Builders of battery packs for starter batteries, garden machines and small vehicles need a rechargeable cylindrical sodium-ion cell. They want high current, hard winter use, and no lithium or cobalt in the supply chain. The cell stands in a standard holder for size 32700. Nickel strip, 10 mm wide, is resistance-welded to its two ends. The positive pole is at the top. The pack has its own fuse, and its electronics charge the cell to 3.9 V and stop discharge at 1.5 V. The cell is never serviced.

If a cell is abused and makes gas, it must first disconnect itself for good. If pressure goes on rising, it must let the gas out at the positive end with the case still whole.

We make 5 million cells a year. We have a coating and winding hall with a dry room, moulding, sheet presses, cold formers, film converting and a machine shop. Regular suppliers do plating, extrusion, die casting, rubber parts, wire, strip and foil.

| Need | Target or limit |
|---|---|
| Size over any covering | 32.5 mm diameter, 71.5 mm tall at most |
| Capacity, 3.9 to 1.5 V | 3.0 Ah or more |
| Current | 30 A continuous, 90 A for 10 s |
| Internal resistance | 5.5 milliohms at most |
| Mass | 135 g at most |
| Surroundings in use | -30 to 70 °C |
| Gas release | complete below 2.7 MPa |
| Positive contact | flat over 10 mm or more, within 0.3 mm of the rim's level |
| Negative contact | flat and bare over 20 mm or more |
| Transport | UN 38.3, including vibration and shock |
| Factory cost | 1.60 euros at most |

---

## What the numbers ask for

Three demands compete for one small volume: electrode area for 3 Ah, metal for 90 A, and a case that outlasts its own vent. I take 2.4 MPa as the vent's highest opening pressure, which leaves margin below 2.7, and size the case for that.

The cell is 32.4 x 71.0 mm over its sleeve. At an assumed 1.25 mAh/cm² of cathode face, 3 Ah needs 0.24 m². A wound roll gives that area with continuous webs.

## Choices that shape the cell

| Question | Chosen | Alternative | Why the alternative loses |
|---|---|---|---|
| Current out of the foils | three tabs per electrode | one or two tabs | over 5.5 milliohms, worked below |
| Same | three tabs | foil edges welded to collector discs | lower resistance than the target needs, for two more discs and their welds |
| Anode foil | aluminium, 0.02 | copper, 0.02 | 20 g heavier and dearer; sodium does not alloy with aluminium |
| Case | steel | aluminium | nickel strip does not resistance-weld to it readily |
| Closure | crimped over a gasket | welded lid | the lid takes the can's polarity, so the terminal needs its own insulated seal |

## Filling the can with electrode

The roll is 61.2 tall and 30.02 across its closing tape, round a 4 mm core hole. It holds about 2.43 m of cathode and 2.71 m of anode in 48 turns. Cathode area is 2 x 2.43 x 0.0572 = 0.278 m², less 0.003 under the tabs and their tapes. That gives 0.275 m² x 12.5 Ah/m² = 3.4 Ah.

Tabs and tapes may swell the roll to 30.91 in a 31.6 bore. Over the roll's top 2.8 mm the sized can narrows to 31.2. A 49th turn would add about 0.1 Ah, but the roll could then reach 30.91 + 2 x 0.27 = 31.45, and the can could press on these bumps and short it.

The anode is 59.2 wide and the cathode 57.2, so the anode overhangs by 1 mm at each edge and sodium does not plate there. The separators overhang the anode by another 1 mm, so the electrodes' edges cannot touch.

## Getting 90 A out

End to end, the cathode foil has 0.028 x 2.43 / (0.02 x 57.2) = 59 milliohms and the anode foil 64. One tab in the middle of each leaves a twelfth, 10.3 in all, which already fails. Two tabs leave 2.6. With an estimated 1.9 for the tabs, 1.3 for the electrolyte and 0.25 for can and header, that is 6.1. Three tabs, at the turns where they sit, bring the foils to an estimated 1.75 and the whole cell to 4.6.

The positive tabs are aluminium, 4 x 0.2. They leave at radii of 5.9, 9.7 and 11.5, all inside the can's groove, which reaches in to 13.1. The negative tabs are nickel, because they must resistance-weld to steel, and are clad with aluminium on the foil's side. At 4 x 0.3 they carry 90 / 3.6 = 25 A/mm² in the pulse. At 0.2 thick they would make 2.25 times the heat per volume.

The negative tabs' ends cross on the axis. One weld through the core hole joins all three to the floor. The stack is 0.9 high, and the 0.7 bottom insulator, lying on 0.3 tab feet, leaves 1.0 for it in its bore.

## A case to outlast the vent

At 2.4 MPa the 0.3 wall sees 2.4 x 15.8 / 0.3 = 126 MPa. A 0.5 wall all the way up would add 9 g and could break the mass limit. Only the mouth is 0.5, where it is grooved and crimped.

The floor is 1.0 thick. With a clamped edge it sees 0.75 x 2.4 x (14.7 / 1.0)² = 390 MPa. At 0.5 this would be four times as much. The thin wall does not clamp it fully, and the floor is softer than the ironed wall, so it may keep a bulge after venting. A sum that includes yielding must still show that it stays whole.

The groove is 2.5 deep. Its lower side holds the roll down through the top insulator, against vibration. Its upper side is the shelf for the header. The crimp closes to a 25.6 bore, 2.2 in over the header's edge, and must hold 2.4 x π x 15² = 1.7 kN; the bending of its 0.5 lip is still to be worked out.

## Disconnect first, then vent

The vent disc is dished 0.7 down and welded to the centre of the lower plate. Round that weld the plate is thinned to 0.05 on a 3 mm circle. Gas flips the dish up, tears out the centre and opens the circuit, at an estimated 1.2 MPa.

A score on a 14 mm circle leaves 0.12 of the disc. Shear alone bounds its opening at 2 x 0.12 x 70 / 7 = 2.4 MPa. With 0.135 left it would be 2.7, so the score needs a tight tolerance, not yet set. The score runs 330 degrees, so the flap stays attached. Four 3.5 holes in the plate pass 38 mm² of gas. They stand at 45 degrees to the tabs' weld pad, which does not cover them. Four windows in the cap let the gas out.

## Sealing and insulating in one part

The gasket is moulded 0.8 thick at the wall and squeezed to 0.6, which both seals and separates the poles. Its skirt covers most of the groove's inner face, next to the positive tabs. The top washer and sleeve keep the pack's strip off the negative rim.

## Pieces and processes at 5 million a year

| Pieces | Material | Process and what it asks |
|---|---|---|
| Can | cold-heading steel C10C, nickel-plated | cold-formed from a wire slug; annealed, ironed, left hard; mouth flared until sized |
| Terminal cap | steel DC01, nickel-plated | blanked, drawn, pierced; sloped button wall |
| Vent disc, lower plate | aluminium 1050-H14 | blanked, pressed, coined; shallow forms |
| Gasket, spacer ring | PP | moulded; even walls, draft, beads that strip off |
| Insulators, top washer | PET | die-cut from film; webs not too narrow |
| Tabs | nickel alloy 200; aluminium 1050-H14 | cut from strip, folded at assembly; no burrs |
| Tab tapes, tab wraps | polyimide | cut or wound from the reel |
| Electrodes | coated aluminium foil | coated, calendered, slit, wound; bare foil at the tabs |
| Separator | porous polyethylene, ceramic-coated | slit and wound |
| Closing tape; sleeve | PET | wound; shrunk from tube |

We buy foil, separator, films, sleeve tube, sealant and electrolyte. The cost limit favours a single-piece can with no seam, flat film insulators and aluminium for both foils.

## Order of assembly

1. Weld tabs to the foils, wrap the positive ones, tape all, then wind and close the roll.
2. Fit the bottom insulator and fold the negative tabs under it.
3. Insert the roll and weld the tabs to the floor through the core.
4. Fit the top insulator and roll the groove.
5. Build the header: plate into spacer, disc welded to plate, disc rim folded over the cap and laser-spotted, gasket on.
6. Hold the header on edge, weld the positive tabs to it, dry and fill.
7. Swing the header in, size the mouth and crimp.
8. Charge, age and grade; add the washer and shrink the sleeve.

## Check against the brief

| Target | Verdict |
|---|---|
| Size | met: 32.4 x 71.0; tolerances of ±0.1 and ±0.5 use up the rest, so both sizes need gauging |
| Capacity | to be tested; 3.4 Ah calculated |
| Current | to be tested, pulse from hot above all |
| Resistance | to be tested; 4.6 milliohms estimated |
| Mass | to be weighed: 120 g nominal, 122 to 128 estimated, by the coats' density, which must be fixed first |
| -30 to 70 °C | to be tested; the cold end rests on the electrolyte |
| Gas release | to be tested, with the disconnection before it and the case whole after it; 2.4 MPa upper bound at the nominal score |
| Positive contact | met: 13 across, 11 clear of the windows, level with the rim |
| Negative contact | met: 25 bare |
| UN 38.3 | to be tested |
| 5 million a year | not shown; the processes suit it, but winding needs parallel machines, their number to come from the cycle time |
| Cost | not costed; served by the choices above, but materials and machine time must be priced against 1.60 euros |
| No lithium or cobalt | open: the salt and the hard carbon need neither; a cathode compound free of both must still be named |

Weak spots, of which I accept only the first:
- The tabs take an estimated 1.25 milliohms, over a quarter of the total.
- In an overload of 105 A for 10 s from 80 °C, the separator at the hottest tab may reach an estimated 126 °C, close to its shutdown at 130. If it shrinks there, the roll can short and burn. A plain web shrinks more readily, so ours is ceramic-coated, 0.025 thick with its coat; that costs more and may add resistance. The pulse test from hot must show that it holds; if it doesn't, the tabs need more section.
- Small changes in web thickness move the tabs round the roll. The insulators' arc slots allow for this, but the positive tabs must still land close enough for one weld. The thickness limits that ensure this are yet to be derived.

design.py (build123d, millimetres) builds the pieces and their assembly, and ends with product, the parts list, where each made piece names the folder of its shop programs. Its other words: joins: how the copies of a body hold; order: each copy with the way it comes from, and how far; stands: false if it is held, hung or bolted down; part_of: the larger machine; in_place: wound, tied or threaded where it sits; yearly: how many are made in a year; spec: the ratings, loads, sizes and flows of such a product; fills: oil, gas, sand, potting or vacuum in a vessel, not drawn.

FILE: design.py
from math import cos, radians, sin, sqrt, tan

from build123d import *


# The cell's axis is z; heights count from the sleeve's bottom face.
CELL_D, CELL_H = 32.4, 71  # mates with a holder for cell 32700
LEAN = 35

SLEEVE_T = 0.1
SLEEVE_TOP_D = 23.5
SLEEVE_BOTTOM_D = 25  # bare negative contact
WAIST_ANGLE, WAIST_R = 16, 4
RIM_H, RIM_ANGLE, RIM_BLEND, RIM_R = 1.4, 20, 2, 0.4  # taut from the crimp to the washer's edge
WASHER_D, WASHER_BORE, WASHER_T = 30.8, 17.4, 0.4

FLOOR_T, WALL_T, MOUTH_T = 1, 0.3, 0.5  # the can is one piece, ironed thin between floor and mouth and left hard
Z_WALL, Z_MOUTH = 60.5, 62.5  # the wall thickens between these heights
HEEL_R, CRIMP_R, SHOULDER_R = 1.4, 1.4, 1
GROOVE_W, GROOVE_DEPTH, GROOVE_R = 2.4, 2.5, 0.5  # its flat shelf reaches in under the header's rim
CRIMP_BORE = 25.6

GASKET_WALL, GASKET_SEAT, GASKET_SKIRT, GASKET_BORE, SKIRT_BORE = 0.6, 0.8, 2.2, 23.8, 24.4  # as crimped
GASKET_SQUEEZE = 0.2  # sizing and crimping take this off the wall and lip (25%) and off the seat (20%)
LIP_SWELL = 0.4  # where the squeezed lip wells up beside the can's edge
DRAFT = tan(radians(1))  # of the gasket's walls

CAP_T, CAP_BEND = 0.8, 0.8
BUTTON_D, BUTTON_ANGLE = 14.5, 50  # positive contact, flat over 13 for a welded strip
WINDOWS, WINDOW_D, WINDOW_CIRCLE, WINDOW_TURN, WINDOW_EDGE = 4, 4.2, 15.6, 63, 0.2

DISC_T, HEM_R, HEM_BORE = 0.45, 0.55, 23.6
DISH_D, DISH_FLAT_D, DISH_BEND = 18, 5, 2
SCORE_D, SCORE_LEFT, SCORE_ARC = 14, 0.12, 330  # tears at about 2 MPa; the unscored arc holds the flap
SPACER_D, SPACER_BORE, SPACER_T, SPACER_WALL = 25.2, 19, 0.7, 0.8
GATE_ROOM = 0.4  # round the spacer's rim, for the stub of its gate
BARB, BARB_LEAD = 0.35, 0.6
PLATE_D, PLATE_T, PLAY = 22.2, 0.8, 0.1
COIN_D, COIN_DEPTH = 5.5, 0.15
NOTCH_D, NOTCH_LEFT = 3, 0.05  # tears as the dish flips, at about 1.2 MPa
GAS_HOLES, GAS_HOLE_D, GAS_CIRCLE, GAS_TURN = 4, 3.5, 14, 45

CORE_D, ROLL_H, OVERHANG = 4, 61.2, 1
SEPARATOR_T, FOIL_T = 0.025, 0.02
CATHODE_COAT, ANODE_COAT = 0.037, 0.053  # on each face; the hard carbon holds 1.15 times the cathode's charge
TURNS, PLIES = 7, 48 / 7  # the 48 wound turns are drawn as 7 thick ones
CLIMB = 4  # over this length each turn climbs onto the one before

TAB_W, TAB_T, TAB_BEND, TAB_LAP = 4, 0.2, 0.3, 45
NEGATIVE_T = 0.3  # the nickel tabs are thicker than the aluminium ones, for the pulse current
POSITIVE_TURNS = (2, 4, 5)  # the turns that carry a tab
NEGATIVE_TURNS, NEGATIVE_FAN = (2, 4, 6), (85, 225, 330)
FOLD_Y, PAD_Y = -10, -3.5  # of the positive tabs
TOE_Y, JOGGLE_Y, JOGGLE_L = -1.5, 2.5, 0.5  # of the negative tabs, which cross on the axis
TAPE_T, TAPE_LAP = 0.05, 2.5  # a tape on each face of a tab laps its edges and its end
INNER_WING, OUTER_WING, WING_BEND = 32, 18, 0.1  # the tapes' laps follow the turn at these angles
WRAP_T, WRAP_DOWN, WRAP_ACROSS = 0.025, 5, 14.5  # a positive tab is wrapped from inside the cathode to near its fold

TOP_D, TOP_BORE, TOP_T = 30.6, 5.4, 0.2  # top insulator
BOTTOM_D, BOTTOM_BORE, BOTTOM_T = 28, 7.6, 0.7  # bottom insulator; the outer tab folds round its rim
# Arc slots (radius, width, direction, sweep) let the tabs stray round the roll in winding
TOP_SLOTS = [(9, 6.6, 0, 150)]
BOTTOM_SLOTS = [(8.1, 3, NEGATIVE_FAN[0], 85), (9.9, 3, NEGATIVE_FAN[1], 120)]

CELL_R = CELL_D / 2
CAN_R = CELL_R - SLEEVE_T
BORE_R = CAN_R - WALL_T
MOUTH_R = CAN_R - MOUTH_T
BEAD_R = MOUTH_R - GROOVE_DEPTH
HEADER_R = MOUTH_R - GASKET_WALL
CAP_R = HEADER_R - DISC_T - PLAY
HEEL = HEEL_R + SLEEVE_T

Z_CRIMP = CELL_H - SLEEVE_T - WASHER_T
Z_HEM = Z_CRIMP - MOUTH_T - GASKET_WALL
Z_CAP = Z_HEM - DISC_T - CAP_T
Z_DISC = Z_CAP - DISC_T
Z_PLATE = Z_DISC - SPACER_T - PLATE_T
Z_SHELF = Z_DISC - GASKET_SEAT
Z_GROOVE = Z_SHELF - MOUTH_T - GROOVE_W / 2
Z_FLOOR = SLEEVE_T + FLOOR_T
Z_ROLL = Z_FLOOR + NEGATIVE_T + BOTTOM_T
Z_ROLL_TOP = Z_ROLL + ROLL_H

SEPARATOR_TURN = PLIES * SEPARATOR_T
CATHODE_TURN = PLIES * (FOIL_T + 2 * CATHODE_COAT)
ANODE_TURN = PLIES * (FOIL_T + 2 * ANODE_COAT)
PITCH = CATHODE_TURN + ANODE_TURN + 2 * SEPARATOR_TURN
CATHODE_R = CORE_D / 2 + SEPARATOR_TURN
ANODE_R = CATHODE_R + CATHODE_TURN + SEPARATOR_TURN
ROLL_R = CORE_D / 2 + TURNS * PITCH
ANODE_H, CATHODE_H = ROLL_H - 2 * OVERHANG, ROLL_H - 4 * OVERHANG

# Each tab's place, innermost first: the middle of its inner face, where it leaves the roll.
POSITIVE_Y = [CATHODE_R + turn * PITCH + TAPE_T + WRAP_T for turn in POSITIVE_TURNS]
NEGATIVE_Y = [ANODE_R + turn * PITCH + ANODE_TURN / 4 for turn in NEGATIVE_TURNS]
POSITIVE_AT = [Pos(0, y, Z_ROLL_TOP) for y in POSITIVE_Y]
NEGATIVE_AT = [Rot(Z=a) * Pos(0, y, Z_ROLL) for a, y in zip(NEGATIVE_FAN, NEGATIVE_Y)]
POSITIVE_PATCHES = [at * Rot(Y=180) for at in POSITIVE_AT]
TAB_WINGS = INNER_WING, OUTER_WING, OUTER_WING
CATHODE_TAPE_AT = [at * Pos(Y=y) for at in POSITIVE_PATCHES for y in (-WRAP_T - TAPE_T, TAB_T + WRAP_T)]
ANODE_TAPE_AT = [at * Pos(Y=y) for at in NEGATIVE_AT for y in (-WRAP_T - TAPE_T, NEGATIVE_T + WRAP_T)]
INNER_TAPE_AT = CATHODE_TAPE_AT[:2] + ANODE_TAPE_AT[:2]
OUTER_TAPE_AT = CATHODE_TAPE_AT[2:] + ANODE_TAPE_AT[2:]
WRAPPED_T = TAB_T + 2 * WRAP_T
RUN_Z = [TOP_T + TAB_BEND + k * WRAPPED_T for k in range(len(POSITIVE_TURNS))]
WRAP_AT = [at * Pos(Z=z) for at, z in zip(POSITIVE_AT, RUN_Z)]


def strip(t, *corners):
    """The section of a sheet of thickness t that lies to the left of the line through the corners."""
    ways = [(Vector(b[:2]) - Vector(a[:2])).normalized() for a, b in zip(corners, corners[1:])]
    back = []
    for corner, a, b in zip(corners, ways[:1] + ways, ways + ways[-1:]):
        p = Vector(corner[:2]) + (a + b).rotate(Axis.Z, 90) * t / (1 + a.dot(b))
        back.append((p.X, p.Y, *(r - t if a.cross(b).Z > 0 else r + t for r in corner[2:])))
    return section(*corners, *reversed(back))


def section(*corners):
    """A face with corners (x, y) or, rounded, (x, y, radius)."""
    face = Face(Wire.make_polygon([c[:2] for c in corners]))
    for x, y, radius in (c for c in corners if len(c) == 3):
        face = face.fillet_2d(radius, [face.vertices().sort_by_distance((x, y))[0]])
    return face


def ring(bore, outside, height):
    with BuildPart() as part:
        with BuildSketch():
            Circle(outside / 2)
            Circle(bore / 2, mode=Mode.SUBTRACT)
        extrude(amount=height)
    return part.part


def cup():
    """The can's section below its mouth: down the bore, across the floor and up the outside."""
    return ((BORE_R, Z_WALL), (BORE_R, Z_FLOOR, HEEL_R - WALL_T), (0, Z_FLOOR),
            (0, SLEEVE_T), (CAN_R, SLEEVE_T, HEEL_R), (CAN_R, Z_WALL))


def make_can():
    low, high, root = Z_GROOVE - GROOVE_W / 2, Z_GROOVE + GROOVE_W / 2, CAN_R - GROOVE_DEPTH
    with BuildPart() as can:
        with BuildSketch(Plane.XZ):
            add(section(*cup(), (CAN_R, Z_MOUTH), (MOUTH_R, Z_MOUTH)))
            add(strip(MOUTH_T, (CAN_R, Z_MOUTH),
                      (CAN_R, low, SHOULDER_R), (root, low, GROOVE_R), (root, high, GROOVE_R), (CAN_R, high, SHOULDER_R),
                      (CAN_R, Z_CRIMP, CRIMP_R), (CRIMP_BORE / 2, Z_CRIMP)))
        revolve(axis=Axis.Z)
    return can.part


def make_sleeve():
    shoulder = SHOULDER_R + SLEEVE_T
    half = GROOVE_W / 2 + SHOULDER_R - shoulder * tan(radians(WAIST_ANGLE / 2))
    waist = CELL_R - half * tan(radians(WAIST_ANGLE))
    rim = CELL_R - RIM_H * tan(radians(RIM_ANGLE))
    with BuildPart() as sleeve:
        with BuildSketch(Plane.XZ):
            add(strip(SLEEVE_T, (SLEEVE_BOTTOM_D / 2, 0), (CELL_R, 0, HEEL),
                      (CELL_R, Z_GROOVE - half, shoulder), (waist, Z_GROOVE, WAIST_R), (CELL_R, Z_GROOVE + half, shoulder),
                      (CELL_R, CELL_H - RIM_H, RIM_BLEND), (rim, CELL_H, RIM_R), (SLEEVE_TOP_D / 2, CELL_H)))
        revolve(axis=Axis.Z)
    return sleeve.part


def make_top_washer():
    return ring(WASHER_BORE, WASHER_D, WASHER_T)


def button():
    """The cap's upper face, from the button's foot to the middle."""
    top = CELL_H - Z_CAP
    foot = BUTTON_D / 2 + (top - CAP_T) / tan(radians(BUTTON_ANGLE))
    return (foot, CAP_T, CAP_BEND), (BUTTON_D / 2, top, CAP_BEND + CAP_T), (0, top)


def make_terminal_cap():
    with BuildPart() as cap:
        with BuildSketch(Plane.XZ):
            add(strip(CAP_T, (CAP_R, CAP_T), *button()))
        revolve(axis=Axis.Z)
        with PolarLocations(WINDOW_CIRCLE / 2, WINDOWS, WINDOW_TURN):
            Hole(WINDOW_D / 2)
        rims = Wire.combine(cap.edges(Select.NEW).filter_by(GeomType.LINE, reverse=True))
        fillet(rims.sort_by(Axis.Z)[-WINDOWS:].edges(), WINDOW_EDGE)
    return cap.part


def dish():
    """The vent disc's underside, from the middle to the foot of its rim."""
    return (0, -SPACER_T), (DISH_FLAT_D / 2, -SPACER_T, DISH_BEND), (DISH_D / 2, 0, DISH_BEND), (HEADER_R, 0, HEM_R)


def score():
    """The section of the burst score in the dish's upper face."""
    r, root = SCORE_D / 2, SCORE_LEFT - SPACER_T * (DISH_D - SCORE_D) / (DISH_D - DISH_FLAT_D)
    return section((r, root), (r + DISC_T / 2, root + DISC_T), (r - DISC_T / 2, root + DISC_T))


def make_vent_disc():
    with BuildPart() as disc:
        with BuildSketch(Plane.XZ):
            add(strip(DISC_T, *dish(), (HEADER_R, Z_HEM - Z_DISC, HEM_R), (HEM_BORE / 2, Z_HEM - Z_DISC)))
        revolve(axis=Axis.Z)
        with BuildSketch(Plane.XZ):
            add(score())
        revolve(axis=Axis.Z, revolution_arc=SCORE_ARC, mode=Mode.SUBTRACT)
    return disc.part


def make_spacer_ring():  # its flange lies on the gasket's ledge; its bead carries the lower plate
    seat, mouth = PLATE_D / 2 + PLAY, -PLATE_T - BARB - BARB_LEAD
    with BuildPart() as spacer:
        with BuildSketch(Plane.XZ):
            add(section((SPACER_BORE / 2, 0), (seat, 0), (seat, PLAY - PLATE_T), (PLATE_D / 2 - BARB, -PLATE_T - BARB),
                        (seat, mouth), (seat + SPACER_WALL, mouth), (seat + SPACER_WALL, 0),
                        (SPACER_D / 2, 0), (SPACER_D / 2, SPACER_T), (SPACER_BORE / 2, SPACER_T)))
        revolve(axis=Axis.Z)
    return spacer.part


def coin():
    """The lower plate's underside, from the middle across the tear notch to the edge of the thinned centre."""
    r, root = NOTCH_D / 2, PLATE_T - NOTCH_LEFT
    half = (root - COIN_DEPTH) / 2
    return ((0, COIN_DEPTH), (r - half, COIN_DEPTH), (r, root), (r + half, COIN_DEPTH),
            (COIN_D / 2, COIN_DEPTH), (COIN_D / 2 + COIN_DEPTH, 0))


def make_lower_plate():
    with BuildPart() as plate:
        with BuildSketch(Plane.XZ):
            add(section(*coin(), (PLATE_D / 2, 0), (PLATE_D / 2, PLATE_T), (0, PLATE_T)))
        revolve(axis=Axis.Z)
        with PolarLocations(GAS_CIRCLE / 2, GAS_HOLES, GAS_TURN):
            Hole(GAS_HOLE_D / 2)
    return plate.part


def gasket_seat(shelf=0, skirt=GASKET_SKIRT):
    """The gasket's section from under the header's edge, over the spacer's ledge and round the skirt, onto the can's shelf."""
    inner, recess, ledge = SKIRT_BORE / 2, SPACER_D / 2 + GATE_ROOM, GASKET_SEAT - SPACER_T
    return ((HEADER_R, GASKET_SEAT, HEM_R), (recess + DRAFT * SPACER_T, GASKET_SEAT), (recess, ledge), (inner, ledge),
            (inner - DRAFT * (ledge + skirt), -skirt), (BEAD_R - DRAFT * skirt, -skirt), (BEAD_R, shelf, GROOVE_R + MOUTH_T))


def make_gasket():
    top, under = Z_CRIMP - MOUTH_T - Z_SHELF, Z_HEM - Z_SHELF
    with BuildPart() as gasket:
        with BuildSketch(Plane.XZ):
            add(section(*gasket_seat(), (MOUTH_R, 0, SHOULDER_R - MOUTH_T), (MOUTH_R, top, CRIMP_R - MOUTH_T),
                        (CRIMP_BORE / 2, top), (CRIMP_BORE / 2, top + LIP_SWELL, LIP_SWELL / 2),
                        (GASKET_BORE / 2, top + LIP_SWELL, LIP_SWELL), (GASKET_BORE / 2, under), (HEADER_R, under, HEM_R)))
        revolve(axis=Axis.Z)
    return gasket.part


def insulator(diameter, bore, t, slots):
    with BuildPart() as disc:
        with BuildSketch():
            Circle(diameter / 2)
            Circle(bore / 2, mode=Mode.SUBTRACT)
            for radius, width, direction, sweep in slots:
                with BuildLine(mode=Mode.PRIVATE):
                    arc = CenterArc((0, 0), radius, 90 + direction - sweep / 2, sweep)
                SlotArc(arc, width, mode=Mode.SUBTRACT)
        extrude(amount=t)
    return disc.part


def make_top_insulator():  # its bore passes gas, its slot the tabs and the electrolyte
    return insulator(TOP_D, TOP_BORE, TOP_T, TOP_SLOTS)


def make_bottom_insulator():  # it lies on the three tab feet; its bore takes their stacked ends and the welding electrode
    return insulator(BOTTOM_D, BOTTOM_BORE, BOTTOM_T, BOTTOM_SLOTS)


def lap(r):
    """One turn at radius r, from the head of its climb to the foot of the next."""
    x = sqrt(r ** 2 - (CLIMB / 2) ** 2)
    return (x, CLIMB / 2), (-r, 0), (x, -CLIMB / 2)


def spiral():
    """The cathode's outline, from its closed first turn outward."""
    with BuildSketch() as plan:
        with BuildLine():
            outer = [ThreePointArc(lap(CATHODE_R + k * PITCH + CATHODE_TURN)) for k in range(TURNS)]
            inner = [ThreePointArc(lap(CATHODE_R + k * PITCH)) for k in range(1, TURNS)]
            for a, b in (*zip(outer, outer[1:]), *zip(inner, inner[1:])):
                Line(a @ 1, b @ 0)
            Line(inner[0] @ 0, outer[0] @ 0)
            Line(inner[-1] @ 1, outer[-1] @ 1)
        make_face()
    return plan.sketch


def wings(angle, reach, y=0):
    """The line that runs across a tab's face at y and on along the turn to each side."""
    edge = TAB_W / 2 + WRAP_T + WING_BEND * tan(radians(angle / 2))
    tip, drop = edge + reach * cos(radians(angle)), reach * sin(radians(angle))
    return (-tip, y - drop), (-edge, y, WING_BEND), (edge, y, WING_BEND), (tip, y - drop)


def tab_tape(angle):
    with BuildPart() as tape:
        with BuildSketch():
            add(strip(TAPE_T, *wings(angle, TAPE_LAP)))
        extrude(amount=TAB_LAP + TAPE_LAP)
    return tape.part


def make_inner_tab_tape():
    return tab_tape(INNER_WING)


def make_outer_tab_tape():
    return tab_tape(OUTER_WING)


def tab_patch(angle, t):
    """The room of a tab and of its two tapes in a drawn turn. The foil is bare under the tab; the tapes lap onto its coats."""
    with BuildPart() as patch:
        with BuildSketch():
            for y in (-ANODE_TURN, t + WRAP_T):
                add(section(*wings(angle, TAPE_LAP + TAPE_T, y), *reversed(wings(angle, TAPE_LAP + TAPE_T, y + ANODE_TURN))))
        extrude(amount=TAB_LAP + TAPE_LAP)
        Box(TAB_W, t, TAB_LAP, align=(Align.CENTER, Align.MIN, Align.MIN))
    return patch.part


def make_core_separator():  # the first turns on the mandrel, before the electrodes run in
    return ring(CORE_D, 2 * CATHODE_R, ROLL_H)


def make_cathode():  # sodium compound on aluminium foil; its leading end laps itself
    with BuildPart() as cathode:
        with BuildSketch(Plane.XY.offset(Z_ROLL + 2 * OVERHANG)):
            add(spiral())
            Circle(CATHODE_R, mode=Mode.SUBTRACT)
        extrude(amount=CATHODE_H)
        add([at * tab_patch(angle, TAB_T) for at, angle in zip(POSITIVE_PATCHES, TAB_WINGS)], mode=Mode.SUBTRACT)
        add([at * make_tab_wrap() for at in WRAP_AT], mode=Mode.SUBTRACT)
    return cathode.part


def make_separator():  # a porous web on each face of the cathode, the two joined at their ends
    with BuildPart() as separator:
        with BuildSketch(Plane.XY.offset(Z_ROLL)):
            offset(spiral(), SEPARATOR_TURN)
            add(spiral(), mode=Mode.SUBTRACT)
        extrude(amount=ROLL_H)
        add(INNER_TAPE_AT[1] * make_inner_tab_tape(), mode=Mode.SUBTRACT)  # the web yields to this tape's bends
    return separator.part


def make_anode():  # hard carbon on aluminium foil; its tail laps itself
    with BuildPart() as anode:
        with BuildSketch(Plane.XY.offset(Z_ROLL + OVERHANG)):
            Circle(ROLL_R)
            offset(spiral(), SEPARATOR_TURN, mode=Mode.SUBTRACT)
        extrude(amount=ANODE_H)
        add([at * tab_patch(angle, NEGATIVE_T) for at, angle in zip(NEGATIVE_AT, TAB_WINGS)], mode=Mode.SUBTRACT)
    return anode.part


def make_closing_tape():
    return ring(2 * ROLL_R, 2 * (ROLL_R + TAPE_T), ANODE_H)


def negative_tab(k):
    """The k-th tab: down from the anode, flat along the floor, and up onto the ends of the tabs further out."""
    y, floor, rise = NEGATIVE_Y[k], Z_FLOOR - Z_ROLL, (len(NEGATIVE_Y) - 1 - k) * NEGATIVE_T
    joggle = [(JOGGLE_Y - y, floor + rise, TAB_BEND), (JOGGLE_Y + JOGGLE_L - y, floor, TAB_BEND + NEGATIVE_T)] if rise else []
    with BuildPart() as tab:
        with BuildSketch(Plane.YZ):
            add(strip(NEGATIVE_T, (TOE_Y - y, floor + rise), *joggle, (NEGATIVE_T, floor, TAB_BEND + NEGATIVE_T), (NEGATIVE_T, TAB_LAP)))
        extrude(amount=TAB_W / 2, both=True)
    return tab.part


def make_inner_negative_tab():
    return negative_tab(0)


def make_middle_negative_tab():
    return negative_tab(1)


def make_outer_negative_tab():
    return negative_tab(2)


def positive_tab(k):
    """The k-th of the nested tabs: up from the cathode, across the insulator and folded back under the lower plate."""
    low, high = RUN_Z[k], Z_PLATE - Z_ROLL_TOP - k * TAB_T
    fold, end, bend = FOLD_Y + k * WRAPPED_T - POSITIVE_Y[k], PAD_Y - POSITIVE_Y[k], (high - low) / 2 - TAB_T
    with BuildPart() as tab:
        with BuildSketch(Plane.YZ):
            add(strip(TAB_T, (end, high), (fold, high, bend), (fold, low, bend), (0, low, TAB_BEND), (0, -TAB_LAP)))
        extrude(amount=TAB_W / 2, both=True)
    return tab.part


def make_inner_positive_tab():
    return positive_tab(0)


def make_middle_positive_tab():
    return positive_tab(1)


def make_outer_positive_tab():
    return positive_tab(2)


def make_tab_wrap():
    with BuildPart() as wrap:
        for skin, mode in ((WRAP_T, Mode.ADD), (0, Mode.SUBTRACT)):
            with BuildSketch(Plane.YZ):
                add(strip(TAB_T + 2 * skin, (-WRAP_ACROSS, -skin), (-skin, -skin, TAB_BEND - skin), (-skin, -WRAP_DOWN)))
            extrude(amount=TAB_W / 2 + skin, both=True, mode=mode)
    return wrap.part


POSE = Pos(Z=HEEL + (CELL_R - HEEL) * cos(radians(LEAN)) - HEEL * sin(radians(LEAN))) * Rot(Y=90 - LEAN)
UP = Plane(POSE).z_dir

if __name__ == "__main__":
    inner_tape, outer_tape, tab_wrap = make_inner_tab_tape(), make_outer_tab_tape(), make_tab_wrap()
    assembly = Compound(children=[
        POSE * make_can(),  # Can-1
        POSE * Pos(Z=Z_ROLL) * make_core_separator(),  # Core separator-1
        POSE * make_cathode(),  # Cathode-1
        POSE * make_separator(),  # Separator-1
        POSE * make_anode(),  # Anode-1
        POSE * Pos(Z=Z_ROLL + OVERHANG) * make_closing_tape(),  # Closing tape-1
        POSE * NEGATIVE_AT[0] * make_inner_negative_tab(),  # Inner negative tab-1
        POSE * NEGATIVE_AT[1] * make_middle_negative_tab(),  # Middle negative tab-1
        POSE * NEGATIVE_AT[2] * make_outer_negative_tab(),  # Outer negative tab-1
        POSE * POSITIVE_AT[0] * make_inner_positive_tab(),  # Inner positive tab-1
        POSE * POSITIVE_AT[1] * make_middle_positive_tab(),  # Middle positive tab-1
        POSE * POSITIVE_AT[2] * make_outer_positive_tab(),  # Outer positive tab-1
        *[POSE * at * tab_wrap for at in WRAP_AT],  # Tab wrap
        *[POSE * at * inner_tape for at in INNER_TAPE_AT],  # Inner tab tape
        *[POSE * at * outer_tape for at in OUTER_TAPE_AT],  # Outer tab tape
        POSE * Pos(Z=Z_ROLL - BOTTOM_T) * make_bottom_insulator(),  # Bottom insulator-1
        POSE * Pos(Z=Z_ROLL_TOP) * make_top_insulator(),  # Top insulator-1
        POSE * Pos(Z=Z_SHELF) * make_gasket(),  # Gasket-1
        POSE * Pos(Z=Z_PLATE) * make_lower_plate(),  # Lower plate-1
        POSE * Pos(Z=Z_PLATE + PLATE_T) * make_spacer_ring(),  # Spacer ring-1
        POSE * Pos(Z=Z_DISC) * make_vent_disc(),  # Vent disc-1
        POSE * Pos(Z=Z_CAP) * make_terminal_cap(),  # Terminal cap-1
        POSE * Pos(Z=Z_CRIMP) * make_top_washer(),  # Top washer-1
        POSE * make_sleeve(),  # Sleeve-1
    ])

NEGATIVE_TABS = ["Inner negative tab-1", "Middle negative tab-1", "Outer negative tab-1"]
POSITIVE_TABS = ["Inner positive tab-1", "Middle positive tab-1", "Outer positive tab-1"]
TAB_WRAPS = ["Tab wrap-1", "Tab wrap-2", "Tab wrap-3"]
CATHODE_TAPES = ["Inner tab tape-1", "Inner tab tape-2", *(f"Outer tab tape-{k}" for k in (1, 2, 3, 4))]
ANODE_TAPES = ["Inner tab tape-3", "Inner tab tape-4", *(f"Outer tab tape-{k}" for k in (5, 6, 7, 8))]
PIECES = {
    "Can": ("cold-heading steel C10C", "nickel", {"set": True}),
    "Core separator": ("insulation winding", "white plastic", {}),  # the leading end of the two separator webs
    "Anode": ("aluminium winding", "dark grey plastic", {}),
    "Separator": ("insulation winding", "white plastic", {}),  # two webs of porous polyethylene with a ceramic coat
    "Cathode": ("aluminium winding", "black plastic", {}),  # foil with porous coats
    "Closing tape": ("insulation winding", "green plastic", {}),  # one lapped turn of adhesive PET
    "Inner negative tab": ("nickel alloy 200", "nickel", {"set": True}),  # all three are clad with aluminium on the foil's side
    "Middle negative tab": ("nickel alloy 200", "nickel", {"set": True}),
    "Outer negative tab": ("nickel alloy 200", "nickel", {"set": True}),
    "Inner positive tab": ("aluminium 1050-H14", "aluminium", {"set": True}),
    "Middle positive tab": ("aluminium 1050-H14", "aluminium", {"set": True}),
    "Outer positive tab": ("aluminium 1050-H14", "aluminium", {"set": True}),
    "Tab wrap": ("insulation winding", "#c8861e plastic", {"set": True}),  # one turn of adhesive polyimide
    "Inner tab tape": ("polyimide film", "#c8861e plastic", {"set": True}),
    "Outer tab tape": ("polyimide film", "#c8861e plastic", {"set": True}),
    "Bottom insulator": ("PET", "white plastic", {}),
    "Top insulator": ("PET", "white plastic", {}),
    "Gasket": ("PP", "white plastic", {"set": True}),
    "Lower plate": ("aluminium 1050-H14", "aluminium", {}),
    "Spacer ring": ("PP", "white plastic", {}),
    "Vent disc": ("aluminium 1050-H14", "aluminium", {"set": True}),
    "Terminal cap": ("steel DC01", "nickel", {}),
    "Top washer": ("PET", "#ffffff plastic", {}),
    "Sleeve": ("PET", "#089fe8 plastic", {"set": True}),
}

product = {
    "name": "Sodium-ion cell 32700, 3.0 V 3.4 Ah",
    "yearly": 5_000_000,
    "pieces": {name: {"folder": name.lower().replace(" ", "_"), "material": material, "finish": finish, **more}
               for name, (material, finish, more) in PIECES.items()},
    "joins": [
        *[[tab, "Anode-1", "weld"] for tab in NEGATIVE_TABS],  # ultrasonic
        *[[tab, "Cathode-1", "weld"] for tab in POSITIVE_TABS],  # ultrasonic
        *[[wrap, tab, "glue"] for wrap, tab in zip(TAB_WRAPS, POSITIVE_TABS)],
        *[[tape, "Cathode-1", "glue"] for tape in CATHODE_TAPES],
        *[[tape, "Anode-1", "glue"] for tape in ANODE_TAPES],
        ["Closing tape-1", "Anode-1", "glue"],  # it sticks to a last turn of separator that covers the anode
        *[[a, b, "weld"] for a, b in zip(NEGATIVE_TABS, NEGATIVE_TABS[1:] + ["Can-1"])],  # one spot, through the core hole
        *[[a, b, "weld"] for a, b in zip(POSITIVE_TABS, ["Lower plate-1"] + POSITIVE_TABS)],  # laser, through the stack
        ["Lower plate-1", "Vent disc-1", "weld"],  # laser, inside the tear notch
        ["Lower plate-1", "Spacer ring-1", "snap"],
        ["Vent disc-1", "Terminal cap-1", "crimp"],
        ["Vent disc-1", "Terminal cap-1", "weld"],  # eight laser spots through the hem carry the current
        ["Gasket-1", "Vent disc-1", "snap"],  # a bead in its open wall keeps it on; the can's crimp then presses it onto the disc's rim
        ["Can-1", "Gasket-1", "crimp"],
    ],
    "order": [
        {"group": "roll", "steps": [  # tabs are welded and taped to the flat foils, then all webs are wound at once
            {"put": ["Core separator-1"], "in_place": "wound"},
            {"put": ["Cathode-1"], "in_place": "wound"},
            *[{"put": [tab], "from": UP, "travel": 50} for tab in POSITIVE_TABS],
            *[{"put": [wrap], "in_place": "wound"} for wrap in TAB_WRAPS],
            *[{"put": [tape], "in_place": "wound"} for tape in CATHODE_TAPES],
            {"put": ["Separator-1"], "in_place": "wound"},
            {"put": ["Anode-1"], "in_place": "wound"},
            *[{"put": [tab], "from": -UP, "travel": 50} for tab in NEGATIVE_TABS],
            *[{"put": [tape], "in_place": "wound"} for tape in ANODE_TAPES],
            {"put": ["Closing tape-1"], "in_place": "wound"},
            {"put": ["Bottom insulator-1"], "from": -UP, "travel": 20}]},  # then the negative tabs are folded under it
        {"group": "header", "steps": [
            {"put": ["Spacer ring-1"]},
            {"put": ["Lower plate-1"], "from": -UP, "travel": 10},
            {"put": ["Vent disc-1"], "from": UP, "travel": 10},  # its dish is set down onto the plate, then welded from above
            {"put": ["Terminal cap-1"], "from": UP, "travel": 10},  # then the disc's rim is folded over it and welded
            {"put": ["Gasket-1"], "from": -UP, "travel": 10}]},
        {"put": ["Can-1"]},
        {"put": ["@roll"], "from": UP, "travel": 80},
        {"put": ["Top insulator-1"], "from": UP, "travel": 30},
        {"put": ["@header"], "from": UP, "travel": 20},  # held on edge for the tab weld and the filling, then swung in
        {"put": ["Top washer-1"], "from": UP, "travel": 10},
        {"put": ["Sleeve-1"], "from": UP, "travel": 80},
    ],
    "fills": [{"in": "Can-1", "of": "electrolyte", "litres": 0.015}],  # NaPF6 in carbonates, soaked into the roll's pores
    "stands": False,  # a pack's holder carries it; by itself it stands upright only
    "part_of": "battery pack",  # which has the fuse and the management circuit
    "spec": {"volts": 3.0, "amps": 35, "ka": 0.8, "watts_lost": 6, "grams": 120, "celsius": [-40, 80],
             "loads": [{"in": "Can-1", "bar": 24}],  # the vent's highest opening pressure
             "mates": [["Sleeve-1", "cell 32700", POSE.position, UP]]},
}
